Garages, farm workshops and small repair shops push bearings, bushes and gears on and off shafts, and straighten bent parts. They do it a few times a day, often with no power at the spot. They need a hand-pumped hydraulic shop press that stands on the floor. One person sets it for the height of the work, loads it and pumps. The load must hold when the hand leaves the pump, and the ram must go back by itself when the operator releases it. The room is unheated, dusty and oily. The press may be bolted to the floor with M10 anchors.

We expect to build 2,000 a year. We are a general steel fabricator with cutting, forming, welding, machining, grinding, coating and hydraulic test equipment. Outside suppliers offer castings, forgings, mouldings, pressings, springs, heat treatment, plating and standard hydraulic and fastening parts.

| Need | Target or limit |
|---|---|
| Pressing force | at least 160 kN |
| Overload guard | opens at 100 to 125% of the rated force |
| Frame | no lasting bend at the rated force, wherever the work rests |
| Powered travel | at least 110 mm |
| Height of work | anything up to 650 mm |
| Clear width for work | at least 450 mm |
| Shaft hanging down through the work support | 70 mm diameter |
| Effort on the pump at rated force | at most 500 N |
| Advance per pump stroke | at least 0.6 mm |
| Return | unaided, from any point of the travel |
| Floor space, pump handle removed | at most 750 x 750 mm |
| Height | at most 1,650 mm |
| Mass | at most 75 kg |

**Design reasoning**

**Closing the force inside the frame**

The brief asks for 160 kN. I rate the press at 20 short tons, 178 kN, and let the overload valve open about a tenth above that. The frame therefore has to live with 196 kN now and then.

A C-frame gives the best access, so I size one first. With half of the 450 mm width as its throat, the upright bends under 160 kN x 0.225 m = 36 kN m. A 180 mm I-beam (I = 13.2 million mm4) over 650 mm of opening then tilts by 36e6 x 650 / (210,000 x 13.2e6) = 0.0084 rad, or half a degree. That pushes a bearing on askew. Two posts with a beam across the top pull evenly instead, and the feet carry only weight. I take the H-frame.

Each post carries 89 kN. UAP 80 channel has two 8 mm flanges and a 5 mm web, about 1,040 mm2. A 22.5 mm pin hole through both flanges leaves 680 mm2, so the mean tension is 131 MPa. The pins and top bolts pull outside the section's centroid, which adds bending; that sum is still to be worked out, with the top beam's slope, and then confirmed by a proof load.

The top beam spans 570 mm between bolt lines. A central load gives 178 kN x 570 / 4 = 25.4 kN m. Two rolled UPN 100 channels (82.4 cm3) would reach 308 MPa, and 339 at overload, against a yield of 355. I fold two 110 x 55 mm channels from 8 mm S355 instead. Their 94 cm3 brings 270 MPa, and 297 at overload. A 16 mm bridge on edge above the jack leads the load into their webs, with an 18 mm thrust plate below. Eight M16 bolts share the load at 22 kN each, 142 MPa in shear.

**Where the jack goes**

A jack fixed upside down under the top beam would keep the pump at one height. But its oil would lie in the dome, and the suction hole in the base would draw air. A separate cylinder and pump also work, at the price of a hose and its joints at full pressure. I stand a bottle jack upright on a sliding beam and let it push against the fixed top beam. The jack, beam and nose go down together, and the pump handle sinks with them.

The ram beam needs little strength, because the force runs straight through it: jack base, jack plate, one 2 mm tube wall, nose. It is 50 x 30 x 2 mm tube, with a U-shaped shoe at each end sliding on its post with 1 mm of play at each flange.

Two extension springs lift it all. The hanging weight is about 113 N. Each spring has 85 N wound in and 2.1 N/mm, and is fitted 34.5 mm stretched, so it pulls 158 N at rest. The pair leaves about 200 N for seal and shoe friction. At 127 mm of travel each pulls 425 N, which takes only 0.85 kN from the press.

**Oil, hand and travel**

A 50 mm bore would need 91 MPa at 178 kN, beyond a stock polyurethane U-cup listed for 70 MPa. A 58 mm bore has 2,642 mm2 and needs 67 MPa. The wall is 6 mm, or 5.1 mm at the root of the foot's thread. There the hoop stress at the bore is 67 x (34.1² + 29²) / (34.1² - 29²) = 417 MPa, so S355 would yield and I use 42CrMo4. The ram is 40 mm, also alloy steel. At its foot, 39.9 mm outside and 31 inside the chamfer, it sees 359 MPa.

The plunger settles effort against speed. At 12 mm it carries 178 kN x (12/58)² = 7.6 kN. The lever turns about the link's pin, at most 25 mm from the plunger's line and 478 mm from the middle of the grip, so the hand gives 7,620 x 25 / 478 = 399 N before friction. The stroke of 17.5 mm moves the ram 17.5 / 23.4 = 0.75 mm. A 14 mm plunger would take 542 N, and a 10 mm one would advance only 0.52 mm.

At 125 mm the piston seal reaches a shallow recess with a 1 mm port that spills oil to the reservoir; a solid stop follows at 127 mm. An extension screw in the ram takes up another 40 mm without pumping. The overload valve is a 3 mm ball on a 1.6 mm orifice. At 74 MPa the oil pushes it with 149 N, which the spring is set to balance. The pressure plugs seal with a metal cone on a drilled edge.

**Setting the height of the work**

A fixed bed would need about half a metre of loose packing under a short part, and that is unsafe at 160 kN. I let the bed rest on two pins and drill seven pairs of holes. Their pitch of 110 mm is less than the 125 mm travel, so every height can be reached. One end is lifted at a time; the bed then tilts by atan(110/556) = 11 degrees. The ties are angles with their heels toward the posts, which leaves room for this.

The bed is two UPN 100 channels with an 83 mm slot between them for shafts. Two loose plates of 18 mm carry the work. With the plates 124 mm from the middle, the bending moment is 89 kN x 154 mm = 13.7 kN m. On the bare channels' 82.4 cm3 that is 166 MPa. Pushed together under a narrow part, they load the bed at mid-span: 178 kN x 556 mm / 4 = 24.7 kN m, or 300 MPa, and 331 at overload, with little left before the yield of 355. Bare channels also twist under it, and I estimate a set of 0.1 to 0.4 mm after the first full load. Ties at mid-span would resist the twist but block the slot.

So each bed channel is a box between the posts, with a plate of 94 x 5 mm welded across its open side. The plate adds 5 x 94³ / 12 = 0.35 million mm4 to the channel's 2.06 million, which gives the bed 96.2 cm3: 257 MPa with the loose plates together, and 283 at overload. The load comes down on the channel's web, about 25 mm from the middle of the box, and twists each half of it with 44.5 kN x 25 mm = 1.11 kN m. The box encloses 4,530 mm2, so the shear in its 5 mm wall is 1.11e6 / (2 x 4,530 x 5) = 24.5 MPa, or 27 at overload. Together that makes √(283² + 3 x 27²) = 287 MPa. A 6 mm rib in each channel, under the ram, keeps the box square; without it the web would carry more than its share.

Over the pins the channels stay open, because a stiff outer wall could press on the pins far from the posts and bend them. The box ends 38 mm from the pins' middle, where the bending is down to 44.5 kN x 38 mm / 41.2 cm3 = 41 MPa.

Each 22 mm pin sticks out of the post's flange to the bed's web, about 9 mm between their middles. 44.5 kN x 9 mm over 1,045 mm3 is 383 MPa, so the pins are alloy steel.

**Making it at 2,000 a year**

The frame is mostly stock section, sawn and drilled in jigs, with laser-cut and folded plate where no section fits. Subassemblies are MIG welded in fixtures and powder coated, so sliding fits keep room for the coat.

The jack's base holds the oil passages, the cylinder's thread and the pump's port. Milled from a 143 x 136 x 68 mm block it would start at 10.4 kg, so I have it sand cast in ductile iron with 2 degrees of draft, then machined. All passages are straight drillings. Cylinder, ram and plunger are turned, then honed or ground. The reservoir shell is spun.

I buy the bolts, balls, seals, backing rings, clips, taper plugs and grip.

The jack is built first: valves, cylinder and pump into the base, then ram, lever, shell and top nut. It is filled, bled, set and tested on its own. Then feet, spreader and braces go onto the posts, the pins go in, and the bed is lowered over the posts. The ram beam and jack follow, and the top beam is bolted on. Each spring is then hooked into its eye bolt, drawn up through the open top beam and hooked over its anchor. The loose plates and the handle come last.

**Check against the brief**

The release waits for thicker loose plates, for the sums, tests and seal approval still open below, and for the buyer's answer on mass.

- Force: met, 178 kN rated, less about 1 kN for the springs at full travel with the extension screw run out.
- Overload guard: met at 74 MPa, 110% of rating; each valve is set on test. The piston seal is then 6% above its listed pressure, which needs its maker's approval and an endurance test; failing either, the valve must be set no higher than 70 MPa, 104%.
- No lasting bend: met by calculation for the bed and the top beam, with 287 and 297 MPa at overload, against a yield of 355. A proof load with the plates together must confirm it. The pins still bed slightly into their holes. For the posts it is open: their combined stress is to be worked out, then tested. The loose plates miss it: a small part on one alone, over the slot, makes 178 kN x 89 mm / 4 / 4,590 mm3 = 863 MPa, and tempered 42CrMo4 yields near 750. They must grow to 25 mm, for 447 MPa, or 493 at overload.
- Travel: met, 125 mm.
- Height of work: met, from nothing to 766 mm above the plates. One person can set it, lifting about 9 kg at one end of the bare bed.
- Clear width: met, 516 mm between posts and 498 mm between the shoes.
- Shaft: met, 83 mm slot.
- Effort: 399 N by calculation; friction is to be tested, with 100 N in hand.
- Advance: met, 0.75 mm. The full travel takes some 170 strokes, the price of a single plunger.
- Return: 316 N of pull against 113 N of weight; to be tested with new, stiff seals.
- Holding the load: not shown yet. Steel balls shut the oil in; a leak test at 178 kN must prove them tight.
- Cold, dusty room: open. The ram seal wipes off dirt, but pumping and return need a trial with cold oil.
- Floor space and height: met, 642 x 640 mm and 1,454 mm.
- Floor anchors: met, 11 mm holes for M10.
- Mass: missed, about 89 kg, or 91 with the thicker plates. Posts, top beam and bed are sized for the full force, and I don't thin them. Even a rating of 160 kN would take at best a tenth off their 60 kg or so, less than half of what is needed. Question to the buyer: may the press weigh 91 kg?

design.py (build123d, millimetres) builds the pieces and their assembly, and ends with product, the parts list, where each made piece names the folder of its shop programs. Its other words: bodies: what moves as one, the first standing still; joins: how the copies of a body hold; joints: a tree, each at 0 in the pose drawn; after: joints that move first; holds_by: the pair that keeps a setting, or hand, or load; stops: copies that meet at the end of a range; loops: pins that close a linkage; followers: pushed along until they touch; springs: their two ends; order: each copy with the way it comes from, and how far; show: about six seconds of the product at work; comes_out: pulls right out; carries: the load of its use; yearly: how many are made in a year; spec: the ratings, loads, sizes and flows of such a product. Part 1 of 2:

FILE: design.py
"""20 ton H-frame shop press: a bottle jack on a sprung ram beam, over a bed that rests on two pins."""

from math import atan2, copysign, cos, degrees, hypot, pi, radians, sin, sqrt, tan

from build123d import *


# Posts and bed pins. The post is parallel-flange channel UAP 80: 80 x 45, web 5, flanges 8, root radius 8.
# It is drawn with an even wall and square roots; washers and bolt heads keep off the true roots
HEIGHT, INNER = 1454, 258                       # INNER: from the middle to each post
POST_D, POST_T = 80, 8
POST_W = 45
OUTER = INNER + POST_W
HOLE_X = 20                                     # from the post's back to the pin holes
BOLT_X = 27
PIN_D, PIN_L, PIN_HOLE, PIN_CHAMFER = 22, 230, 22.5, 1
HOLE_Z, HOLE_PITCH, HOLE_COUNT = 122, 110, 7
PIN_Z = HOLE_Z + (HOLE_COUNT - 1) * HOLE_PITCH - (PIN_HOLE - PIN_D) / 2
CLEAR = {6: 6.6, 8: 9, 10: 11, 12: 13.5, 16: 17.5}     # clearance holes, ISO 273 medium

# Top beam: no rolled channel is 110 high, so these are folded from plate, in the forming grade S355MC
TOP_H, TOP_BOLT_PITCH = 110, 45
TOP_W, TOP_T, TOP_R = 55, 8, 10                 # flange, wall, inner radius
TOP_PLAY = 0.3                                  # a side: bridge and anchors are sawn to suit each batch of posts, and the bolts draw it shut
TOP_Y, TOP_Z = POST_D / 2 + TOP_PLAY, HEIGHT - TOP_H / 2
BRIDGE_T = 16                                   # on edge over the saddle, it takes the load into the webs
THRUST_W, THRUST_D, THRUST_T = 150, 150, 18
THRUST_Z = HEIGHT - TOP_H - THRUST_T
LOCATOR_D, LOCATOR_BORE, LOCATOR_H = 52, 40, 12
LOCATOR_MOUTH = 5                               # with the saddle's chamfer, this cone gathers the saddle from 10 aside
ANCHOR_D = 8

# Bed: channel UPN 100 (100 x 50, web 6, flanges 8.5), drawn with an even wall and square roots
BED_H, BED_W, BED_T, BED_PLAY = 100, 50, 7, 1.5
BED_Z, BED_Y = PIN_Z + PIN_D / 2 + BED_H / 2, POST_D / 2 + BED_PLAY
# A wall closes each channel to a box between the posts; over the pins it stays open. The rib under the ram keeps the box square.
# It is drawn to the even wall, but cut to the true slope of the flanges
WALL_L, WALL_H, WALL_T = 480, 94, 5             # the wall leaves 3 of each flange's edge for the weld
BED_RIB_W, BED_RIB_T, BED_RIB_CUT = 42, 6, 10   # the cut corners clear the channel's roots
STRAP_H, STRAP_LEG, STRAP_X = 35, 45, 321
BAND_T, BAND_R = 5, 5                           # straps and shoes: thickness, inner radius
# The ties keep the channels from twisting and centre the bed. They are angle with the heel toward the post,
# so that the bed tilts freely and one end at a time can be lifted to the next hole
TIE_LEG, TIE_T, TIE_X = 50, 5, INNER - BED_PLAY
PLATE_W, PLATE_L, PLATE_T, PLATE_X = 85, 200, 18, 124

# Feet
FOOT_L, FOOT_W, FOOT_T, FLOOR_HOLE_Y = 640, 45, 4, 290
FOOT_ROOT = 7                                   # the angle's root radius, which isn't drawn; the post ends above it
POST_Z = FOOT_T + FOOT_ROOT
BOLT_Y, BOLT_Z = 15, 30
BRACE_TOP, BRACE_Y, BRACE_W, BRACE_T = 100, 86, 25, 3
BRACE_L = hypot(BRACE_Y - BOLT_Y, BRACE_TOP - BOLT_Z)
JOGGLE_AT, JOGGLE_RUN = 42, 30                  # steps from the foot's face to the post's
END_H, END_T, END_R, END_Z = 43, 4, 3, 2
SPREADER_W, SPREADER_T, SPREADER_Z = 30, 3, 25
SPREADER_L = 2 * (INNER - FOOT_T - END_T)

# Ram beam and return springs
BEAM_D, BEAM_H, BEAM_T, BEAM_R, BEAM_Z = 50, 30, 2, 4, 1087
SHOE_H, SHOE_LEG = 45, 52
SHOE_PLAY, SHOE_BACK = 1, 4                     # off the post's flanges and back: its corners clear the bends by 0.9, and the beam has 2 each way
BEAM_L = 2 * (INNER - SHOE_BACK - BAND_T)
NOSE_D, NOSE_OUT, NOSE_HOLE = 33, 55, 34
NOSE_L = NOSE_OUT + BEAM_H - BEAM_T
SEAT_W, SEAT_D, SEAT_T, SEAT_R = 112, 136, 8, 6     # the jack plate
JACK_Z = BEAM_Z + BEAM_H / 2 + SEAT_T
JACK_SCREWS = [(-45, -45), (-45, 45)]
SPRING_X, SPRING_Z = 143, 1165
EYE_WIRE, EYE_R, EYE_NECK, EYE_WRAP, EYE_SHANK, EYE_THREAD = 6, 9, 60, 270, 93, 40
INITIAL_TENSION = 85                            # N, wound in
HOOK_R, HOOK_L, HOOK_WRAP = 9, 23, 200          # smaller than the coil, to ease them; the mouth is 10 wide
SPRINGS = {                                     # wire, outside, active coils, free length, fitted length
    "return": (3.5, 27, 56, 245.5, 280),        # wound close, of wire EN 10270-1 SH
    "inlet": (0.3, 3.9, 14, 11.7, 10.2),        # opens at 0.12 bar
    "delivery": (0.3, 3.9, 14, 12.7, 10.2),     # opens at 0.2 bar
    "overload": (1.5, 8, 11, 34.8, 26)}         # opens at 74 MPa

# Jack base, of ductile iron EN-GJS-500-7; heights are above its underside
SOLE_X0, SOLE_X1, SOLE_D, SOLE_T, SOLE_R = -57, 86, 136, 10, 12
NOTCH_X, NOTCH_Y, NOTCH_R = 54, -38, 5          # the corner in front of the pump is left open for the delivery valve's plug
RING_D, RING_H, DRAFT, CAST_R = 112, 36, 2, 3
PUMP_X, TOWER_W, TOWER_L, TOWER_H = 69, 36, 83, 48
BLOCK_X, BLOCK_H = 6, 22                        # holds the four valves
RIB_T, RIB_R, RIB_H, RIB_ANGLE = 8, 76, 30, 115
GROOVE_D, GROOVE_W, GROOVE_Z = 97, 5, 32        # takes the shell's rim
SPOT_D, SPOT_Z = 15, 8                          # under the screws' heads
FORK_Y, FORK_Z = 25, 57                         # the link's lower pin
FORK_FRONT, FORK_L, FORK_TOP = 16, 40, 68       # the fork's top stops the lever
FLOOR_Z, SUMP_Z, SUMP_D = 22, 20, 64
PORT_Z, PORT_TAPPED = 30, 15                    # the flat floor of the pump's port, and the depth of its thread
POINT = tan(radians(31))                        # a 118 degree drill's point, for each mm of radius

# Valves. Inlet, delivery and overload valve meet under the pump, so that only 1.1 ml lies between their balls. The plunger sweeps 2 ml:
# it squeezes air 2.8 to 1 where 1.4 lifts the balls, and so the pump primes and clears itself
VALVE_X, VALVE_Z, GALLERY_Y, SPILL_Y, RELEASE_X = 66, 11, -17, 27, 21
PORT_X, PORT_Y, VENT_R = SOLE_X1, SOLE_D / 2, 40.5       # the plugs' faces; the holes up to the reservoir
OIL_D, FEED_D, GALLERY_D, CHAMBER_D = 5, 4, 6, 9
OVERFLOW_D = 7                                  # wider than the spill gallery and drilled before it, so that their crossing is deburred from above
CHECK_BALL, CHECK_D, THROAT_D, CHECK_DEPTH, CHECK_LIFT = 6, 7.5, 4.5, 28, 1.5
RELEASE_BALL, RELEASE_DEPTH, RELEASE_LIFT = 6.5, 40, 3.5
OVERLOAD_BALL, OVERLOAD_D, OVERLOAD_DEPTH, JET_DEPTH = 3, 1.6, 51, 60.5
VALVE_THREAD, JET_THREAD = (10, 1), (8, 1)
# What shuts in the pressure is sealed metal on metal: a 90 degree cone bears on the edge of a drilled step
PLUG_DEPTH, PLUG_STEM_D, TAPER_PLUG_L = 13, 2.8, 8
PLUG = (10, 8.5, 6, 13.2)                       # thread's length, neck, tip, whole length
JET = (7, 6.6, 4.4, 10)                         # the same for the overload valve's screw-in seat
PLUG_KEY, JET_KEY = (5, 4, 5.5), (4, 3, 4.5)    # socket: across flats, depth, depth of its pilot hole

# Cylinder, ram and shell
BORE, CYL_D, CYL_L, FINE, STROKE = 58, 70, 155, 1.5, 127
CYL_THREAD_L, RELIEF, BORE_LEAD, BREATHER_D = 16, 3, 2.5, 2
SPILL_D, SPILL_AT, RECESS_D, RECESS_W, RECESS_RAMP = 1, 125, 58.3, 1.5, 1
NUT_THREAD, NUT_THREAD_L, NUT_NECK, NUT_D, NUT_FLANGE, NUT_AF, NUT_HEX = 62, 14, 65.5, 74, 3.5, 55, 8
SHELL_D, SHELL_T, SHELL_H, SHELL_HOLE, DOME_D, DOME_H, DOME_R = 100, 2, 147, 66, 78, 18, (20, 6)
GASKET_T, SQUEEZE = 3, 0.6
SHELL_Z = GROOVE_Z + GASKET_T - SQUEEZE
FILLER_D, FILLER_Z = 8, 118                     # filled to here with 0.4 l of grade 32 oil, of which a full stroke takes 0.34
BAIL_D, BAIL_Z, BAIL_LEG = 6, 124, 30           # the carrying handle
NUT_Z = FLOOR_Z + CYL_L - NUT_THREAD_L
NUT_SEAT = SHELL_Z + SHELL_H + GASKET_T - SQUEEZE - NUT_Z
NUT_H = NUT_SEAT + NUT_FLANGE + NUT_HEX
PISTON_H, PAD_D, PAD_H, SPIGOT_L, SPIGOT_SEAT = NUT_Z - SUMP_Z - STROKE, 40, 1, 12, 14
PISTON_SEAL, PLUNGER_SEAL = (50, 2.5, 8.5), (8.7, 3, 3.8)    # groove: root, height, width
PISTON_LIP, CUP_SEAL_H = 54, 6                  # the cup seal is stretched over this lip
RAM_SEAL, RELEASE_SEAL = (45.2, 18, 4), (9.7, 27, 2.6)
PISTON_BACKING, PLUNGER_BACKING, SCARF = 2, 1.2, 65     # rings behind the high-pressure seals; the pressure shuts their slanted cut
RAM_D, RAM_BORE, RAM_SEAT, RAM_THREAD_L = 40, 29, 30, 30
RAM_FOOT = (39.9, 13)                           # ground down where the piston's press fit swells it
SADDLE_D, SADDLE_H, SADDLE_CHAMFER, SCREW_D, SCREW_PITCH, SCREW_L = 38, 19, 4, 27, 2, 70
TOMMY_D, TOMMY_DEPTH, TOMMY_Z, TOMMY_COUNT = 5, 6, 3.5, 4     # holes under the locator's rim, to turn the saddle where it sits
STOP_TAP, STOP_WASHER = (6.8, 20, 15), (9, 28, 3)     # M8 in the screw's end: drill, its depth, thread's depth
RAM_Z, RAM_TOP = SUMP_Z + PISTON_H, THRUST_Z - JACK_Z - SADDLE_H
RAM_L, EXTENSION = RAM_TOP - RAM_Z, SCREW_L - RAM_THREAD_L
FIT, TIGHT, BREAK = 0.08, 0.07, 0.5             # running play, press fit, edge break

PLUNGER_D, PLUNGER_L, PLUNGER_HEAD, PLUNGER_NECK, PLUNGER_FIT = 12, 54, 16, 13, 0.03
PUMP_THREAD, PUMP_THREAD_L, PUMP_D, PUMP_AF, PUMP_HEX, WASHER_T = 18, 14, 21, 22, 8, 1.5
PIVOT_Z, PIVOT_D, PIVOT_FIT, PIVOT_HEAD, PIVOT_END = 86, 8, 0.1, (12, 2), 2.5
PUMP_NOSE_D, PUMP_NOSE_L = 16, 18               # bears on a copper washer on the port's floor
PUMP_Z = PORT_Z + WASHER_T + PUMP_NOSE_L
PUMP_H = PIVOT_Z - PLUNGER_NECK - PUMP_Z
LINK_T, LINK_R, CHEEK_T = 8, 8, 4
GAP = LINK_T + 1
FORK_W = GAP + 2 * CHEEK_T
CLIP_D, CLIP_W, CLIP_AT = 6, 0.8, FORK_W + 0.8  # groove for DIN 6799 size 6
ARM_Y, ARM_Z, SOCKET_Z = 24, 7, 30.5            # the link's pin and the socket's axis, from the plunger's pin
CHEEK_FRONT, CHEEK_R, TAIL_Y, FLAT_Z = -16, 6.5, 58, -12     # the cheeks' front, boss and tail, the plunger's flats
SOCKET_D, SOCKET_BORE, SOCKET_STOP, SOCKET_FRONT, SOCKET_BACK, SOCKET_DEPTH = 29, 22.6, 20, -45, 50, 64
HANDLE_D, HANDLE_T, HANDLE_L, NOTCH_W, NOTCH_L = 22, 4, 535, 5, 7
HANDLE_BORE = HANDLE_D - 2 * HANDLE_T
GRIP_D, GRIP_L, GRIP_END = 26, 130, 3
DROOP, LIFT = 5, 41                             # the handle at rest, and its swing
STEM_D, STEM_FROM, STEM_L, STEM_TIP, LEAD_IN = 13, 24, 51, (5, 6), 15.5     # release screw
CROSS_PIN_D, CROSS_PIN_L, CROSS_PIN_AT = 4, 20, STEM_L - 5
ADJUSTER_L = 10
CUP_D, CUP_H, CUP_STEM, CUP_NOSE = 8.5, 3, (4.5, 14), (3.5, 4.5)    # spring seat

# Thread reliefs: root, height, width
NUT_RELIEF, SCREW_RELIEF = (59.7, NUT_THREAD_L - RELIEF, RELIEF), (24.2, -2 * SCREW_PITCH, 2 * SCREW_PITCH)
PUMP_RELIEF, STEM_RELIEF = (15.9, -2 * FINE, 2 * FINE), (8.5, STEM_FROM - 2, 2)

UP = (Align.CENTER, Align.CENTER, Align.MIN)
CUT = Mode.SUBTRACT
LEFT, RIGHT, FORWARD, BACK, DOWN, UPWARD = (-1, 0, 0), (1, 0, 0), (0, -1, 0), (0, 1, 0), (0, 0, -1), (0, 0, 1)


def rod(d, z0, z1, mode=Mode.ADD):
    with Locations((0, 0, z0)):
        Cylinder(d / 2, z1 - z0, align=UP, mode=mode)


def revolved(profile, mode=Mode.ADD):
    """Revolves a closed list of (diameter, z) about the z axis."""
    with BuildSketch(Plane.XZ) as half:
        Polygon(*[(d / 2, z) for d, z in profile], align=None)
    return revolve(half.sketch, Axis.Z, mode=mode)


def groove(d0, d1, z, width):
    revolved([(d0, z), (d1, z), (d1, z + width), (d0, z + width)], CUT)


def rims(part, d, *heights):
    """The round edges of that diameter at those heights."""
    return [e for e in part.edges().filter_by(GeomType.CIRCLE)
            if abs(2 * e.radius - d) < 0.01 and any(abs(e.arc_center.Z - z) < 0.01 for z in heights)]


def drill(d, places, direction):
    """Holes right through, along that direction."""
    with Locations(*[Plane(p, z_dir=direction) for p in places]):
        Hole(d / 2, 200)


def blind(d, depth):
    """A drilled hole along z that ends in the drill's point."""
    rod(d, -2, depth, CUT)
    with Locations((0, 0, depth)):
        Cone(d / 2, 0, POINT * d / 2, align=UP, mode=CUT)


def hexagon(af, z0, z1, land):
    """A hexagon with its corners turned off at 30 degrees, down to a circle across the flats."""
    corner = af / cos(radians(30))
    drop = (corner - af) / 2 * tan(radians(30))
    with BuildPart() as p:
        with BuildSketch(Plane.XY.offset(z0)):
            RegularPolygon(corner / 2, 6)
        extrude(amount=z1 - z0)
        revolved([(0, z0), (land, z0), (corner + 0.1, z0 + drop), (corner + 0.1, z1 - drop), (land, z1), (0, z1)], Mode.INTERSECT)
    return p.part


def channel(back, flange, wall, z0, z1):
    """Stock channel along z, its back on y = 0 and its flanges toward +y."""
    with BuildPart() as p:
        with BuildSketch(Plane.XY.offset(z0)):
            Rectangle(back, flange, align=(Align.CENTER, Align.MIN))
            with Locations((0, wall)):
                Rectangle(back - 2 * wall, flange, align=(Align.CENTER, Align.MIN), mode=CUT)
        extrude(amount=z1 - z0)
    return p.part


def angle(leg, wall, length):
    """Stock angle along z, its corner on the axis."""
    with BuildPart() as p:
        with BuildSketch():
            Polygon((0, 0), (leg, 0), (leg, wall), (wall, wall), (wall, leg), (0, leg), align=None)
        extrude(amount=length / 2, both=True)
    return p.part


def band(inside, leg, height, wall=BAND_T, radius=BAND_R):
    """Flat strip bent to a U: its back lies on z = 0 and its legs point up."""
    with BuildPart() as p:
        with BuildSketch(Plane.XZ) as s:
            Rectangle(inside + 2 * wall, leg, align=(Align.CENTER, Align.MIN))
            fillet(s.vertices().group_by(Axis.Y)[0], radius + wall)
            with Locations((0, wall + leg)):
                RectangleRounded(inside, 2 * leg, radius, mode=CUT)
        extrude(amount=height / 2, both=True)
    return p.part


def ring(inside, outside, height):
    with BuildPart() as p:
        rod(outside, 0, height)
        rod(inside, 0, height, CUT)
    return p.part


# ---------------------------------------------------------------- frame

PIN_HOLES = [(POST_D / 2, HOLE_X, HOLE_Z + i * HOLE_PITCH) for i in range(HOLE_COUNT)]
HEAD_HOLES = [(POST_D / 2, BOLT_X, TOP_Z + s * TOP_BOLT_PITCH / 2) for s in (-1, 1)]
WEB_HOLES = {m: [(s * BOLT_Y, 0, z) for s in (-1, 1)] for m, z in ((12, BOLT_Z), (10, BRACE_TOP))}
TOP_HOLES = [(s * TOP_BOLT_PITCH / 2, e * (INNER + BOLT_X), 0) for e in (-1, 1) for s in (-1, 1)]
FOOT_HOLES = {m: [(0, BOLT_Z, s * y) for s in (-1, 1)] for m, y in ((12, BOLT_Y), (10, BRACE_Y))}
FLOOR_HOLES = [(FOOT_T + HOLE_X, 0, s * FLOOR_HOLE_Y) for s in (-1, 1)]     # for M10 anchors


def make_post():
    with BuildPart() as p:
        add(channel(POST_D, POST_W, POST_T, POST_Z, HEIGHT))
        drill(PIN_HOLE, PIN_HOLES, (1, 0, 0))
        drill(CLEAR[16], HEAD_HOLES, (1, 0, 0))
        for m, places in WEB_HOLES.items():
            drill(CLEAR[m], places, (0, 1, 0))
    return p.part


def make_top_channel():
    with BuildPart() as p:
        add(band(TOP_H - 2 * TOP_T, TOP_W, 2 * OUTER, TOP_T, TOP_R))
        drill(CLEAR[16], TOP_HOLES, UPWARD)
    return p.part


def make_bridge():
    with BuildPart() as p:
        Box(BRIDGE_T, TOP_H, 2 * TOP_Y)
    return p.part


def make_thrust_plate():
    with BuildPart() as p:
        Box(THRUST_W, THRUST_D, THRUST_T, align=UP)
    return p.part


def make_locator():
    with BuildPart() as p:
        add(ring(LOCATOR_BORE, LOCATOR_D, LOCATOR_H))
        chamfer(rims(p, LOCATOR_BORE, 0), LOCATOR_MOUTH)
    return p.part


def make_spring_anchor():
    with BuildPart() as p:
        Cylinder(ANCHOR_D / 2, 2 * TOP_Y)
    return p.part


def make_bed_channel():
    return channel(BED_H, BED_W, BED_T, -OUTER, OUTER)


def make_bed_rib():
    with BuildPart() as p:
        with BuildSketch() as s:
            Rectangle(BED_H - 2 * BED_T, BED_RIB_W, align=(Align.CENTER, Align.MIN))
            chamfer(s.vertices().group_by(Axis.Y)[0], BED_RIB_CUT)
        extrude(amount=BED_RIB_T / 2, both=True)
    return p.part


def make_bed_wall():
    with BuildPart() as p:
        Box(WALL_L, WALL_H, WALL_T, align=UP)
    return p.part


def make_bed_strap():
    return band(2 * (BED_Y + BED_T), STRAP_LEG, STRAP_H)


def make_bed_tie():
    return angle(TIE_LEG, TIE_T, 2 * BED_Y)


def make_bed_pin():
    with BuildPart() as p:
        rod(PIN_D, 0, PIN_L)
        chamfer(rims(p, PIN_D, 0, PIN_L), PIN_CHAMFER)
    return p.part


def make_press_plate():
    with BuildPart() as p:
        Box(PLATE_W, PLATE_L, PLATE_T, align=UP)
    return p.part


def make_foot():
    with BuildPart() as p:
        add(angle(FOOT_W, FOOT_T, FOOT_L))
        for m, places in FOOT_HOLES.items():
            drill(CLEAR[m], places, (1, 0, 0))
        drill(CLEAR[10], FLOOR_HOLES, (0, 1, 0))
    return p.part


def make_brace():
    with BuildPart() as p:
        with BuildSketch(Plane.XZ):
            with BuildLine():
                FilletPolyline((-BRACE_W, BRACE_T / 2), (JOGGLE_AT, BRACE_T / 2), (JOGGLE_AT + JOGGLE_RUN, BRACE_T / 2 + FOOT_T),
                               (BRACE_L + BRACE_W, BRACE_T / 2 + FOOT_T), radius=1.5 * BRACE_T)
                offset(amount=BRACE_T / 2)
            make_face()
        extrude(amount=BRACE_W, both=True)
        with BuildSketch():
            with Locations((BRACE_L / 2, 0)):
                SlotCenterToCenter(BRACE_L, BRACE_W)
                with GridLocations(BRACE_L, 0, 2, 1):
                    Circle(CLEAR[10] / 2, mode=CUT)
        extrude(amount=BRACE_W, mode=Mode.INTERSECT)
    return p.part


def make_spreader():
    return angle(SPREADER_W, SPREADER_T, SPREADER_L)


def make_end_plate():
    with BuildPart() as p:
        with BuildSketch():
            with Locations((0, END_Z + END_H / 2)):
                RectangleRounded(POST_D, END_H, END_R)
            with Locations((-BOLT_Y, BOLT_Z), (BOLT_Y, BOLT_Z)):
                Circle(CLEAR[12] / 2, mode=CUT)
        extrude(amount=END_T)
    return p.part


def make_ram_beam():
    with BuildPart() as p:
        with BuildSketch(Plane.YZ):
            RectangleRounded(BEAM_D, BEAM_H, BEAM_R)
            RectangleRounded(BEAM_D - 2 * BEAM_T, BEAM_H - 2 * BEAM_T, BEAM_R - BEAM_T, mode=CUT)
        extrude(amount=BEAM_L / 2, both=True)
        rod(NOSE_HOLE, -BEAM_H, 0, CUT)         # the nose goes through the lower wall and bears on the upper
        with GridLocations(2 * SPRING_X, 0, 2, 1):
            Hole(CLEAR[6] / 2)                  # the eye bolt's lock nut, under the beam, sets the spring's pull
    return p.part


def make_guide_shoe():
    return band(POST_D + 2 * SHOE_PLAY, SHOE_LEG, SHOE_H)

def make_jack_plate():
    with BuildPart() as p:
        with BuildSketch():
            RectangleRounded(SEAT_W, SEAT_D, SEAT_R)
        extrude(amount=SEAT_T)
        with Locations(*JACK_SCREWS):
            Hole(8 / 2)                         # M8
    return p.part


def make_nose():
    with BuildPart() as p:
        rod(NOSE_D, 0, NOSE_L)
        chamfer(rims(p, NOSE_D, 0, NOSE_L), 2 * BREAK)
    return p.part


def make_eye_bolt():
    with BuildPart() as p:
        with BuildLine(Plane.XZ):
            shank = Line((0, 0), (0, EYE_SHANK))
            neck = JernArc((0, EYE_SHANK), (0, 1), EYE_R, EYE_NECK)
            JernArc(neck @ 1, neck % 1, EYE_R, -EYE_WRAP)
        with BuildSketch():
            Circle(EYE_WIRE / 2)
        sweep()
    return p.part


def make_return_spring():
    """The coil as a plain tube, with its hooks as far as the middle of their wire."""
    wire, outside, _, _, fitted = SPRINGS["return"]
    with BuildPart() as p:
        with BuildLine(Plane.XZ):
            Line((HOOK_R, HOOK_L + wire), (HOOK_R, HOOK_R))
            CenterArc((0, HOOK_R), HOOK_R, 0, -HOOK_WRAP)
        with BuildSketch(Plane.XY.offset(HOOK_L + wire)):
            with Locations((HOOK_R, 0)):
                Circle(0.49 * wire)
        sweep()
        mirror(about=Plane.XY.offset(fitted / 2))
        with Locations((0, 0, HOOK_L)):
            add(ring(outside - 2 * wire, outside, fitted - 2 * HOOK_L))
        Box(2 * outside, 2 * outside, fitted, align=UP, mode=Mode.INTERSECT)
    return p.part


def make_spring(kind):
    wire, outside, _, _, fitted = SPRINGS[kind]
    return ring(outside - 2 * wire, outside, fitted)


# ---------------------------------------------------------------- jack

def vent(x, side):
    return x, side * sqrt(VENT_R ** 2 - x ** 2), RING_H


def check_valve(mouth, way, length):
    return mouth, way, [PLUG_STEP, (CHECK_D, CHECK_DEPTH, None), (THROAT_D, length, None)]

def shaft(mouth, d=OIL_D):
    """A hole down to the level of the valves."""
    return mouth, DOWN, [(d, mouth[2] - VALVE_Z, None)]


# The balls are struck into their seats to bed them.
# Oil passages: mouth, direction and drilled steps: diameter, depth from the mouth, thread (diameter, pitch, depth)
PLUG_STEP = (CHAMBER_D, PLUG_DEPTH, (*VALVE_THREAD, PLUG_DEPTH - 1.5))
SPILL_X = vent(SPILL_Y, 1)[1]
PASSAGES = {
    "inlet valve": check_valve((PORT_X, 0, VALVE_Z), LEFT, PORT_X - VENT_R),
    "delivery valve": check_valve((VALVE_X, NOTCH_Y, VALVE_Z), BACK, -NOTCH_Y),
    "gallery": ((PORT_X, GALLERY_Y, VALVE_Z), LEFT, [PLUG_STEP, (CHECK_D, PLUG_DEPTH + 2, None), (GALLERY_D, PORT_X - RELEASE_X, None)]),
    "overload valve": ((VALVE_X, PORT_Y, VALVE_Z), FORWARD, [
        (CHAMBER_D, OVERLOAD_DEPTH, (*VALVE_THREAD, 26)), (7, JET_DEPTH, (*JET_THREAD, JET_DEPTH - 1.5)), (GALLERY_D, PORT_Y, None)]),
    "overload spill": shaft(vent(SPILL_X, 1), OVERFLOW_D),
    "spill gallery": ((PORT_X, SPILL_Y, VALVE_Z), LEFT, [PLUG_STEP, (GALLERY_D, PORT_X - SPILL_X, None)]),
    "release valve": ((RELEASE_X, -PORT_Y, VALVE_Z), BACK, [
        (STEM_D, 13, None), (CHAMBER_D, RELEASE_DEPTH, (*VALVE_THREAD, 32)), (OIL_D, PORT_Y + GALLERY_Y, None)]),
    "pump feed": shaft((VALVE_X, 0, PORT_Z), FEED_D), "cylinder feed": shaft((RELEASE_X, GALLERY_Y, SUMP_Z), FEED_D),
    "suction": shaft(vent(VENT_R, 0)), "return": shaft(vent(RELEASE_X, -1))}
TOWER_Y = (TOWER_L - TOWER_W) / 2


def base_casting(stock=0):
    """The base as cast, with that much stock under the sole and on the pump's tower."""
    with BuildPart() as ribs:
        with BuildSketch():
            with PolarLocations(RIB_R / 2, 2, RIB_ANGLE, 720 - 4 * RIB_ANGLE):
                Rectangle(RIB_R, RIB_T)
        extrude(amount=RIB_H, taper=DRAFT)
        Cone(RIB_R, RING_D / 2 - CAST_R, RIB_H, align=UP, mode=Mode.INTERSECT)
    with BuildPart() as p:
        with BuildSketch():                     # the ring under the shell
            Circle(RING_D / 2)
        extrude(amount=RING_H, taper=DRAFT)
        with BuildSketch():                     # the pump's tower
            with Locations((PUMP_X, TOWER_Y)):
                SlotOverall(TOWER_L, TOWER_W, rotation=90)
        extrude(amount=TOWER_H + stock, taper=DRAFT)
        with BuildSketch(Plane.XZ) as block:    # the valve block
            with Locations((BLOCK_X, 0)):
                Trapezoid(SOLE_D, BLOCK_H, 90 - DRAFT, align=Align.MIN)
            fillet(block.vertices().group_by(Axis.Y)[-1], 2 * CAST_R)
        extrude(amount=SOLE_D, both=True)
        Box(3 * SOLE_D, 3 * SOLE_D, SOLE_T, align=UP)
        fillet([e for e in p.edges() if e.is_interior], CAST_R)
        add(ribs.part)
        with BuildSketch() as sole:             # the sole's outline trims all that stands on it
            Polygon((SOLE_X0, -PORT_Y), (NOTCH_X, -PORT_Y), (NOTCH_X, NOTCH_Y), (SOLE_X1, NOTCH_Y), (SOLE_X1, PORT_Y), (SOLE_X0, PORT_Y), align=None)
            inner, *outer = sole.vertices().sort_by_distance((NOTCH_X, NOTCH_Y))
            fillet(outer, SOLE_R)
            fillet(sole.vertices().sort_by_distance(inner)[0], NOTCH_R)
        extrude(amount=2 * TOWER_H, taper=DRAFT, mode=Mode.INTERSECT)
        if stock:
            extrude(p.faces().sort_by(Axis.Z)[0], stock, taper=-DRAFT)
    return p.part


def make_base():
    with BuildPart() as p:
        add(base_casting())
        with Locations((PUMP_X, FORK_FRONT + FORK_L / 2, TOWER_H)):
            Box(FORK_W, FORK_L, FORK_TOP - TOWER_H, align=UP)
            Box(GAP, FORK_L, FORK_TOP - TOWER_H, align=UP, mode=CUT)
        drill(PIVOT_D, [(PUMP_X, FORK_Y, FORK_Z)], (1, 0, 0))
        groove(GROOVE_D - GROOVE_W, GROOVE_D + GROOVE_W, GROOVE_Z, RING_H)
        rod(CYL_D, FLOOR_Z, RING_H, CUT)        # M70 x 1.5
        rod(SUMP_D, SUMP_Z, FLOOR_Z, CUT)
        with Locations(*JACK_SCREWS):
            Hole(CLEAR[8] / 2)
            rod(SPOT_D, SPOT_Z, RING_H, CUT)
        with Locations((PUMP_X, 0)):
            rod(PUMP_THREAD - FINE, PORT_Z, TOWER_H, CUT)
            rod(PUMP_THREAD, TOWER_H - PORT_TAPPED, TOWER_H, CUT)     # M18 x 1.5
        for mouth, way, steps in PASSAGES.values():
            with Locations(Plane(mouth, z_dir=way)):
                for d, depth, tapped in steps:
                    blind(d, depth)
                    if tapped:
                        rod(tapped[0], -2, tapped[2], CUT)
        with Locations(Plane(PASSAGES["release valve"][0], z_dir=BACK)):     # lead-in for the stem's O-ring
            Cone(LEAD_IN / 2, 0, LEAD_IN / 2, align=UP, mode=CUT)
    return p.part


SPILL_Z, BORE_END = SUMP_Z - FLOOR_Z + SPILL_AT + PISTON_SEAL[1] + 1.5, CYL_L - NUT_THREAD_L - BREAK
RECESS = [(d, SPILL_Z + s * (RECESS_W / 2 + ramp)) for d, s, ramp in ((BORE, 1, RECESS_RAMP), (RECESS_D, 1, 0), (RECESS_D, -1, 0), (BORE, -1, RECESS_RAMP))]
CYL_PORTS = [(d, (0, CYL_D / 2, z)) for d, z in ((SPILL_D, SPILL_Z), (BREATHER_D, BORE_END + RELIEF / 2))]


def make_cylinder():
    with BuildPart() as p:
        rod(CYL_D, 0, CYL_L)                    # M70 x 1.5 at its foot
        rod(BORE, 0, CYL_L, CUT)
        rod(NUT_THREAD, BORE_END, CYL_L, CUT)   # M62 x 1.5
        with Locations((0, 0, BORE_END - BORE_LEAD)):     # lead-in for the piston's seal
            Cone(BORE / 2, (NUT_THREAD - FINE) / 2, BORE_LEAD, align=UP, mode=CUT)
        chamfer(rims(p, CYL_D, 0), 2 * BREAK)
        revolved(RECESS, CUT)
        for d, mouth in CYL_PORTS:
            with Locations(Plane(mouth, z_dir=BACK)):
                Hole(d / 2, CYL_D / 2)
    return p.part


def shell_section(inset=0):
    """Half of the shell's outside, or of a face that far inside it."""
    with BuildSketch(Plane.XZ) as s:
        Polygon((-SHELL_D, -SHELL_H), (SHELL_D / 2, -SHELL_H), (SHELL_D / 2, SHELL_H - DOME_H), (DOME_D / 2, SHELL_H), (-SHELL_D, SHELL_H), align=None)
        for radius, r, z in zip(DOME_R, (SHELL_D / 2, DOME_D / 2), (SHELL_H - DOME_H, SHELL_H)):
            fillet(s.vertices().sort_by_distance((r, z))[0], radius)
        offset(amount=-inset)
        Rectangle(SHELL_D, 2 * SHELL_H, align=Align.MIN, mode=Mode.INTERSECT)
    return s.sketch


def make_shell():
    with BuildPart() as p:
        revolve(shell_section(), Axis.Z)
        revolve(shell_section(SHELL_T), Axis.Z, mode=CUT)
        rod(SHELL_HOLE, 0, SHELL_H, CUT)
        with Locations(Plane((0, SHELL_D / 2, FILLER_Z), z_dir=BACK)):
            Hole(FILLER_D / 2, SHELL_D / 2)
    return p.part


BAIL_R = (SHELL_D + BAIL_D) / 2


def make_carrying_handle():
    with BuildPart() as p:
        with BuildLine():
            Line((BAIL_R, -BAIL_D / 2), (BAIL_R, BAIL_LEG))
            CenterArc((0, BAIL_LEG), BAIL_R, 0, 180)
            Line((-BAIL_R, BAIL_LEG), (-BAIL_R, -BAIL_D / 2))
        with BuildSketch(Plane((BAIL_R, -BAIL_D / 2, 0), z_dir=BACK)):
            Circle(BAIL_D / 2)
        sweep()
    return p.part


def make_foot_gasket():
    return ring(GROOVE_D - GROOVE_W + BREAK, GROOVE_D + GROOVE_W - BREAK, GASKET_T)


def make_neck_gasket():
    return ring(SHELL_HOLE, NUT_D, GASKET_T)


def make_gland_nut():
    with BuildPart() as p:
        rod(NUT_THREAD, 0, NUT_THREAD_L)        # M62 x 1.5
        rod(NUT_NECK, NUT_THREAD_L, NUT_SEAT)
        rod(NUT_D, NUT_SEAT, NUT_SEAT + NUT_FLANGE)
        with BuildSketch(Plane.XY.offset(NUT_H - NUT_HEX)):
            RegularPolygon(NUT_AF / 2, 6, major_radius=False)
        extrude(amount=NUT_HEX)
        rod(RAM_D + FIT, 0, NUT_H, CUT)
        groove(NUT_D, *NUT_RELIEF)
        groove(RAM_D, *RAM_SEAL)
        chamfer(rims(p, NUT_THREAD, 0) + rims(p, RAM_D + FIT, 0), 2 * BREAK)
        chamfer(rims(p, NUT_D, NUT_SEAT + NUT_FLANGE), 2 * BREAK)
    return p.part


def make_ram():
    with BuildPart() as p:
        rod(RAM_FOOT[0], 0, RAM_FOOT[1])
        rod(RAM_D, RAM_FOOT[1], RAM_L)
        rod(RAM_BORE, 0, RAM_L - RAM_THREAD_L, CUT)
        rod(SCREW_D, 0, RAM_L, CUT)             # M27 x 2
        chamfer(rims(p, RAM_D, RAM_L), 2 * BREAK)
        rod(RAM_SEAT, 0, SPIGOT_SEAT, CUT)
        chamfer(rims(p, RAM_SEAT, 0), BREAK)
    return p.part


def make_piston():
    with BuildPart() as p:
        rod(PAD_D, 0, PAD_H)                    # keeps the oil hole in the floor open
        rod(PISTON_LIP, PAD_H, PISTON_SEAL[1])
        rod(BORE - FIT, PISTON_SEAL[1], PISTON_H)
        rod(RAM_SEAT + TIGHT, PISTON_H, PISTON_H + SPIGOT_L)
        groove(BORE, *PISTON_SEAL)
        chamfer(rims(p, PISTON_LIP, PAD_H) + rims(p, BORE - FIT, PISTON_H) + rims(p, RAM_SEAT + TIGHT, PISTON_H + SPIGOT_L), BREAK)
    return p.part


TOMMY_HOLES = [Rot(0, 0, 360 * i / TOMMY_COUNT) * Location(Plane((0, SADDLE_D / 2, TOMMY_Z), z_dir=FORWARD)) for i in range(TOMMY_COUNT)]


def make_extension_screw():
    with BuildPart() as p:
        rod(SCREW_D, -SCREW_L, 0)               # M27 x 2
        rod(SADDLE_D, 0, SADDLE_H)
        groove(SADDLE_D, *SCREW_RELIEF)
        chamfer(rims(p, SCREW_D, -SCREW_L), 2)
        chamfer(rims(p, SADDLE_D, SADDLE_H), SADDLE_CHAMFER)
        with Locations(*TOMMY_HOLES):
            blind(TOMMY_D, TOMMY_DEPTH)
        d, depth, tapped = STOP_TAP
        with Locations((0, 0, -SCREW_L)):
            blind(d, depth)
            rod(8, 0, tapped, CUT)              # M8
    return p.part


def make_pump_body():
    with BuildPart() as p:
        lead = (PUMP_THREAD - PUMP_NOSE_D) / 2
        revolved([(0, -PUMP_NOSE_L), (PUMP_NOSE_D, -PUMP_NOSE_L), (PUMP_NOSE_D, -PUMP_THREAD_L),
                  (PUMP_THREAD, lead - PUMP_THREAD_L), (PUMP_THREAD, 0), (0, 0)])     # M18 x 1.5
        with BuildSketch():
            RegularPolygon(PUMP_AF / 2, 6, major_radius=False)
        extrude(amount=PUMP_HEX)
        rod(PUMP_D, PUMP_HEX, PUMP_H)
        rod(PLUNGER_D, -PUMP_NOSE_L, PUMP_H, CUT)
        groove(PUMP_D, *PUMP_RELIEF)
        chamfer(rims(p, PUMP_D, PUMP_H), 2 * BREAK)
        chamfer(rims(p, PLUNGER_D, PUMP_H), BREAK)
    return p.part


def make_plunger():
    with BuildPart() as p:
        rod(PLUNGER_D - PLUNGER_FIT, -PLUNGER_L, -PLUNGER_NECK)
        rod(PLUNGER_HEAD, -PLUNGER_NECK, LINK_R)
        root, at, width = PLUNGER_SEAL
        groove(root, PLUNGER_HEAD, at - PLUNGER_L, width)
        chamfer(rims(p, PLUNGER_D - PLUNGER_FIT, -PLUNGER_L), BREAK)
        chamfer(rims(p, PLUNGER_HEAD, LINK_R), 2)
        with Locations(*[(s * (LINK_T + PLUNGER_HEAD) / 2, 0, FLAT_Z) for s in (-1, 1)]):
            Box(PLUNGER_HEAD, PLUNGER_HEAD, PLUNGER_L, align=UP, mode=CUT)
        drill(PIVOT_D, [(0, 0, 0)], (1, 0, 0))
    return p.part


def turned(y, z, by):
    return y * cos(radians(by)) - z * sin(radians(by)), y * sin(radians(by)) + z * cos(radians(by))


# The linkage at rest, and with the handle raised
ARM, ARM_UP = turned(ARM_Y, ARM_Z, DROOP), turned(ARM_Y, ARM_Z, DROOP - LIFT)
LINK_L = hypot(FORK_Y - ARM[0], PIVOT_Z + ARM[1] - FORK_Z)
LEAN = degrees(atan2(FORK_Y - ARM[0], PIVOT_Z + ARM[1] - FORK_Z))
LINK_RISE = sqrt(LINK_L ** 2 - (FORK_Y - ARM_UP[0]) ** 2)
PUMP_STROKE = FORK_Z + LINK_RISE - ARM_UP[1] - PIVOT_Z


def make_link():
    with BuildPart() as p:
        with BuildSketch():
            with Locations((0, LINK_L / 2)):
                SlotCenterToCenter(LINK_L, 2 * LINK_R, rotation=90)
            with Locations((0, 0), (0, LINK_L)):
                Circle(PIVOT_D / 2, mode=CUT)
        extrude(amount=LINK_T)
    return p.part


def make_cheek():
    top = SOCKET_Z - sqrt(SOCKET_D ** 2 - GAP ** 2) / 2
    tail = PIVOT_Z + PUMP_STROKE + turned(TAIL_Y, ARM_Z, DROOP - LIFT)[1] - FORK_TOP     # it lands on the fork as the handle is raised
    with BuildPart() as p:
        with BuildSketch():
            Polygon((CHEEK_FRONT, top), (0, 0), (SOCKET_BACK, top), align=None)
            Circle(CHEEK_R)
            with Locations((TAIL_Y, ARM_Z)):
                Circle(tail)
            make_hull()
            with Locations((0, 0), (ARM_Y, ARM_Z)):
                Circle(PIVOT_D / 2, mode=CUT)
        extrude(amount=CHEEK_T)
    return p.part


SOCKET_L = SOCKET_BACK - SOCKET_FRONT


def make_socket():
    with BuildPart() as p:
        rod(SOCKET_D, 0, SOCKET_L)
        rod(SOCKET_STOP, 0, SOCKET_L, CUT)
        rod(SOCKET_BORE, SOCKET_L - SOCKET_DEPTH, SOCKET_L, CUT)
        chamfer(rims(p, SOCKET_D, SOCKET_L) + rims(p, SOCKET_BORE, SOCKET_L), BREAK)
    return p.part


def make_pivot_pin():
    with BuildPart() as p:
        rod(PIVOT_HEAD[0], -PIVOT_HEAD[1], 0)
        rod(PIVOT_D - PIVOT_FIT, 0, CLIP_AT + PIVOT_END)
        groove(CLIP_D, PIVOT_D, CLIP_AT, CLIP_W)
        chamfer(rims(p, PIVOT_D - PIVOT_FIT, CLIP_AT + PIVOT_END), BREAK)
    return p.part


def make_handle():
    with BuildPart() as p:
        add(ring(HANDLE_BORE, HANDLE_D, HANDLE_L))
        chamfer(rims(p, HANDLE_D, 0) + rims(p, HANDLE_BORE, 0), BREAK)
        with BuildSketch(Plane.XZ):             # the notch takes the release screw's cross pin
            SlotOverall(2 * NOTCH_L, NOTCH_W, rotation=90)
        extrude(amount=HANDLE_D, both=True, mode=CUT)
    return p.part


def make_release_screw():
    with BuildPart() as p:
        rod(STEM_TIP[0], 0, STEM_TIP[1])
        rod(VALVE_THREAD[0], STEM_TIP[1], STEM_FROM)     # M10 x 1
        rod(STEM_D - 2 * FIT, STEM_FROM, STEM_L)
        groove(STEM_D, *STEM_RELIEF)
        groove(STEM_D, *RELEASE_SEAL)
        chamfer(rims(p, VALVE_THREAD[0], STEM_TIP[1]) + rims(p, STEM_D - 2 * FIT, STEM_L), 2 * BREAK)
        drill(CROSS_PIN_D, [(0, 0, CROSS_PIN_AT)], (1, 0, 0))
    return p.part


def make_spring_seat():
    with BuildPart() as p:
        rod(CUP_NOSE[0], -CUP_NOSE[1], 0)       # reaches the ball, in the seat's socket
        rod(CUP_D, 0, CUP_H)
        rod(CUP_STEM[0], CUP_H, CUP_STEM[1])
        chamfer(rims(p, CUP_STEM[0], CUP_STEM[1]) + rims(p, CUP_D, 0), BREAK)
    return p.part


def seated(depth, chamber, hole, ball=0):
    """The depth of the edge where a drilled chamber narrows to a hole, or of the centre of a ball that lies on it."""
    return depth + POINT * (chamber - hole) / 2 - sqrt(max(ball ** 2 - hole ** 2, 0)) / 2


# Depths from the mouths: the plugs' and the seat's outer ends, and the balls
PLUG_AT = seated(PLUG_DEPTH, CHAMBER_D, CHECK_D) + (CHECK_D - PLUG[2]) / 2 - PLUG[3]
JET_AT = seated(JET_DEPTH, 7, GALLERY_D) + (GALLERY_D - JET[2]) / 2 - JET[3]
CHECK_AT = seated(CHECK_DEPTH, CHECK_D, THROAT_D, CHECK_BALL)
OVERLOAD_AT = JET_AT + seated(JET_KEY[2], JET_KEY[0], OVERLOAD_D, OVERLOAD_BALL)
RELEASE_AT = seated(RELEASE_DEPTH, CHAMBER_D, OIL_D, RELEASE_BALL)
PLUG_STEM_END = CHECK_AT - CHECK_BALL / 2 - CHECK_LIFT - PLUG_AT

def cone_screw(d, sizes, socket):
    """A headless screw with its socket at z = 0 and a sealing cone at its far end."""
    (threaded, neck, tip, length), (key, deep, pilot) = sizes, socket
    with BuildPart() as p:
        revolved([(0, 0), (d, 0), (d, threaded), (neck, threaded + (d - neck) / 2), (neck, length - (neck - tip) / 2), (tip, length), (0, length)])
        chamfer(rims(p, d, 0), BREAK)
        blind(key, pilot)
        with BuildSketch():
            RegularPolygon(key / 2, 6, major_radius=False)
        extrude(amount=deep, mode=CUT)
    return p.part


def make_gallery_plug():
    return cone_screw(VALVE_THREAD[0], PLUG, PLUG_KEY)     # M10 x 1


def make_valve_plug():
    with BuildPart() as p:
        add(make_gallery_plug())
        rod(PLUG_STEM_D, PLUG[3], PLUG_STEM_END)     # guides the spring and stops the ball
    return p.part


def make_overload_seat():
    with BuildPart() as p:
        add(cone_screw(JET_THREAD[0], JET, JET_KEY))     # M8 x 1; the ball lies at the bottom of the socket
        Hole(OVERLOAD_D / 2)
    return p.part


# ---------------------------------------------------------------- bought parts

HEXES = {6: (10, 4, 5.2), 10: (16, 6.4, 8.4), 12: (18, 7.5, 10.8), 16: (24, 10, 14.8)}      # across flats, head, nut
WASHERS = {6: (6.4, 12, 1.6), 10: (10.5, 20, 2), 12: (13, 24, 2.5), 16: (17, 28, 2.5)}


def make_bolt(m, length):
    with BuildPart() as p:
        add(hexagon(HEXES[m][0], 0, HEXES[m][1], HEXES[m][0] - 0.1))
        rod(m, -length, 0)
    return p.part


def make_nut(m):
    with BuildPart() as p:
        add(hexagon(HEXES[m][0], 0, HEXES[m][2], HEXES[m][0] - 0.1))
        Hole(m / 2)
    return p.part


def make_lock_nut():
    """M6, with a nylon insert under its rolled collar."""
    with BuildPart() as p:
        add(hexagon(HEXES[6][0], 0, HEXES[6][2], HEXES[6][0] - 0.1))
        rod(9, 0, 7)
        Hole(6 / 2)
    return p.part


def make_socket_screw(m, length, head=0, key=4):
    """A cap screw with a head of that diameter, or a headless plug."""
    top = m if head else 0
    with BuildPart() as p:
        rod(m, -length, 0)
        if head:
            rod(head, 0, top)
        with BuildSketch(Plane.XY.offset(top)):
            RegularPolygon(key / 2, 6, major_radius=False)
        extrude(amount=-4, mode=CUT)
    return p.part


def make_o_ring(inside, cord):
    with BuildPart() as p:
        Torus((inside + cord) / 2, cord / 2)
    return p.part


def split_ring(root, bore, height, scarf=0):
    with BuildPart() as p:
        add(ring(root, bore, height))
        with Locations(Pos(0, 0, height / 2) * Rot(scarf, 0, 0)):
            Box(bore, 0.2, 4 * height, align=(Align.MIN, Align.CENTER, Align.CENTER), mode=CUT)
    return p.part

def make_cup_seal():
    """As sold, with its lips spread and pointing down."""
    root, h = PISTON_SEAL[0], CUP_SEAL_H
    with BuildPart() as p:
        revolved([(root, h), (root, h / 2), (root - 0.6, 0.6), (root + 1.5, 0), (root + 3, h / 2),
                  (BORE - 3, h / 2), (BORE - 1.5, 0), (BORE + 0.8, 0.6), (BORE, h / 2), (BORE, h)])
    return p.part


def make_e_clip():
    with BuildPart() as p:
        with BuildSketch():
            Circle(12 / 2)
            Circle(CLIP_D / 2, mode=CUT)
            Rectangle(12, 5.2, align=(Align.MIN, Align.CENTER), mode=CUT)
        extrude(amount=0.7)
    return p.part


def make_grip():
    with BuildPart() as p:
        rod(GRIP_D, 0, GRIP_L)
        fillet(rims(p, GRIP_D, GRIP_L), GRIP_END)
        rod(0.97 * HANDLE_D, 0, GRIP_L - GRIP_END, CUT)
        Hole(GRIP_END)
    return p.part


def make_filler_plug():
    with BuildPart() as p:
        revolved([(0, 2.5), (11, 2.5), (14, 0), (FILLER_D + 1, 0), (FILLER_D + 1, -2.3), (11, -2.3), (7, -6), (0, -6)])
    return p.part


def at(origin, z_dir, x_dir=None):
    return Location(Plane(origin, x_dir=x_dir, z_dir=z_dir))


def port(name, depth=0):
    """A place that deep in an oil passage, with z pointing inward."""
    mouth, way, _ = PASSAGES[name]
    return JACK * at(mouth, way) * Pos(0, 0, depth)


SIDES = (-1, 1)
CORNERS = [(s, f) for s in SIDES for f in SIDES]
JACK = Pos(0, 0, JACK_Z)
LEVER = JACK * Pos(PUMP_X, 0, PIVOT_Z) * Rot(DROOP, 0, 0)
HANDLE = LEVER * at((0, SOCKET_FRONT + SOCKET_DEPTH, SOCKET_Z), FORWARD, UPWARD)
PISTON_GROOVE = JACK * Pos(0, 0, SUMP_Z + PISTON_SEAL[1])
PLUNGER_GROOVE = JACK * Pos(PUMP_X, 0, PIVOT_Z - PLUNGER_L + PLUNGER_SEAL[1])
PIVOTS = [(0, PIVOT_Z), (ARM[0], PIVOT_Z + ARM[1]), (FORK_Y, FORK_Z)]
CHECKS = {"inlet": "inlet valve", "delivery": "delivery valve"}
CUP_AT = OVERLOAD_AT - OVERLOAD_BALL / 2 - CUP_NOSE[1]
ADJUSTER_AT = CUP_AT - CUP_H - SPRINGS["overload"][4]
OUTWARD = Rot(180, 0, 0)
RELEASE = JACK * at((RELEASE_X, RELEASE_AT - RELEASE_BALL / 2 - PORT_Y, VALVE_Z), FORWARD, (1, 0, 0))
HOOK = SPRINGS["return"][0] / 2
SPRING_TOP = SPRING_Z + SPRINGS["return"][4]
EYE_Z = SPRING_Z + HOOK + EYE_WIRE / 2 - EYE_R * (1 + 2 * sin(radians(EYE_NECK))) - EYE_SHANK
BEAM_LOW, BEAM_TOP = BEAM_Z - BEAM_H / 2, BEAM_Z + BEAM_H / 2

# Bolted joints, class 8.8, the M16 tightened to 200 N m: where the head bears (z out of the work), and the grip
TOP_BOLTS = [(at((s * (INNER + BOLT_X), f * (TOP_Y + TOP_T), z), (0, f, 0), (0, 0, 1)), TOP_T + TOP_PLAY + POST_T) for s, f in CORNERS for _, _, z in HEAD_HOLES]
FOOT_BOLTS = [(at((s * (INNER + POST_T), f * BOLT_Y, BOLT_Z), (s, 0, 0), (0, 0, 1)), POST_T + FOOT_T + END_T) for s, f in CORNERS]
BRACE_BOLTS = [(at((s * (INNER + t), f * y, z), (s, 0, 0), (0, 0, 1)), (t or FOOT_T) + BRACE_T)
               for s, f in CORNERS for t, y, z in ((POST_T, BOLT_Y, BRACE_TOP), (0, BRACE_Y, BOLT_Z))]


def slope(side):
    """The way a brace runs, from the foot up to the post."""
    return 0, side * (BOLT_Y - BRACE_Y), BRACE_TOP - BOLT_Z


def behind(bolts, gap=0):
    return [head * Pos(0, 0, -grip - gap) * Rot(180, 0, 0) for head, grip in bolts]


if __name__ == "__main__":
    assembly = Compound(children=[
        *[Pos(s * INNER, 0, 0) * Rot(0, 0, -90 * s) * make_post() for s in SIDES],  # Post
        *[at((s * (INNER - FOOT_T), 0, 0), (0, -s, 0), (s, 0, 0)) * make_foot() for s in SIDES],  # Foot
        *[at((s * (INNER - FOOT_T - BRACE_T), f * BRACE_Y, BOLT_Z), (s, 0, 0), slope(f)) * make_brace() for s, f in CORNERS],  # Brace
        at((0, 0, SPREADER_Z), (1, 0, 0), (0, -1, -1)) * make_spreader(),  # Spreader-1
        *[at((s * SPREADER_L / 2, 0, 0), (s, 0, 0), (0, s, 0)) * make_end_plate() for s in SIDES],  # End plate
        *[head * make_bolt(12, 35) for head, _ in FOOT_BOLTS],  # Foot bolt
        *[place * ring(*WASHERS[12]) for place in behind(FOOT_BOLTS)],  # Foot washer
        *[place * make_nut(12) for place in behind(FOOT_BOLTS, WASHERS[12][2])],  # Foot nut
        *[head * make_bolt(10, 25) for head, _ in BRACE_BOLTS],  # Brace bolt
        *[place * ring(*WASHERS[10]) for place in behind(BRACE_BOLTS)],  # Brace washer
        *[place * make_nut(10) for place in behind(BRACE_BOLTS, WASHERS[10][2])],  # Brace nut
        *[at((0, f * TOP_Y, TOP_Z), (0, f, 0), UPWARD) * make_top_channel() for f in SIDES],  # Top channel
        at((0, 0, TOP_Z), BACK, (1, 0, 0)) * make_bridge(),  # Bridge-1
        Pos(0, 0, THRUST_Z) * make_thrust_plate(),  # Thrust plate-1
        Pos(0, 0, THRUST_Z - LOCATOR_H) * make_locator(),  # Locator-1
        *[at((s * SPRING_X, 0, SPRING_TOP - HOOK - ANCHOR_D / 2), BACK) * make_spring_anchor() for s in SIDES],  # Spring anchor
        *[head * make_bolt(16, 40) for head, _ in TOP_BOLTS],  # Top bolt
        *[place * ring(*WASHERS[16]) for place in behind(TOP_BOLTS)],  # Top washer
        *[place * make_nut(16) for place in behind(TOP_BOLTS, WASHERS[16][2])],  # Top nut
        *[at((s * (INNER + HOLE_X), -PIN_L / 2, PIN_Z), BACK) * make_bed_pin() for s in SIDES],  # Bed pin
        *[at((0, f * BED_Y, BED_Z), (f, 0, 0), (0, 0, -1)) * make_bed_channel() for f in SIDES],  # Bed channel
        *[at((0, f * (BED_Y + BED_T), BED_Z), (f, 0, 0), (0, 0, -1)) * make_bed_rib() for f in SIDES],  # Bed rib
        *[at((0, f * (BED_Y + BED_W), BED_Z), (0, f, 0), (1, 0, 0)) * make_bed_wall() for f in SIDES],  # Bed wall
        *[at((s * STRAP_X, 0, BED_Z), (-s, 0, 0), (0, 1, 0)) * make_bed_strap() for s in SIDES],  # Bed strap
        *[at((s * TIE_X, 0, BED_Z), (0, -s, 0), (-s, 0, 1)) * make_bed_tie() for s in SIDES],  # Bed tie
        *[Pos(s * PLATE_X, 0, BED_Z + BED_H / 2) * make_press_plate() for s in SIDES],  # Press plate
        Pos(0, 0, BEAM_Z) * make_ram_beam(),  # Ram beam-1
        *[at((s * BEAM_L / 2, 0, BEAM_Z), (s, 0, 0), (0, 1, 0)) * make_guide_shoe() for s in SIDES],  # Guide shoe
        Pos(0, 0, JACK_Z - SEAT_T) * make_jack_plate(),  # Jack plate-1
        Pos(0, 0, BEAM_LOW - NOSE_OUT) * make_nose(),  # Nose-1
        *[Pos(s * SPRING_X, 0, SPRING_Z) * make_return_spring() for s in SIDES],  # Return spring
        *[Pos(s * SPRING_X, 0, EYE_Z) * Rot(0, 0, 90) * make_eye_bolt() for s in SIDES],  # Eye bolt
        *[at((s * SPRING_X, 0, BEAM_LOW), DOWN) * ring(*WASHERS[6]) for s in SIDES],  # Eye washer
        *[at((s * SPRING_X, 0, BEAM_LOW - WASHERS[6][2]), DOWN) * make_lock_nut() for s in SIDES],  # Eye nut
        JACK * make_base(),  # Base-1
        *[JACK * Pos(x, y, SPOT_Z) * make_socket_screw(8, 16, head=13, key=6) for x, y in JACK_SCREWS],  # Jack screw
        JACK * Pos(0, 0, (SUMP_Z + FLOOR_Z) / 2) * make_o_ring(59, 2.5),  # Cylinder seal-1
        JACK * Pos(0, 0, FLOOR_Z) * make_cylinder(),  # Cylinder-1
        JACK * Pos(0, 0, GROOVE_Z) * make_foot_gasket(),  # Foot gasket-1
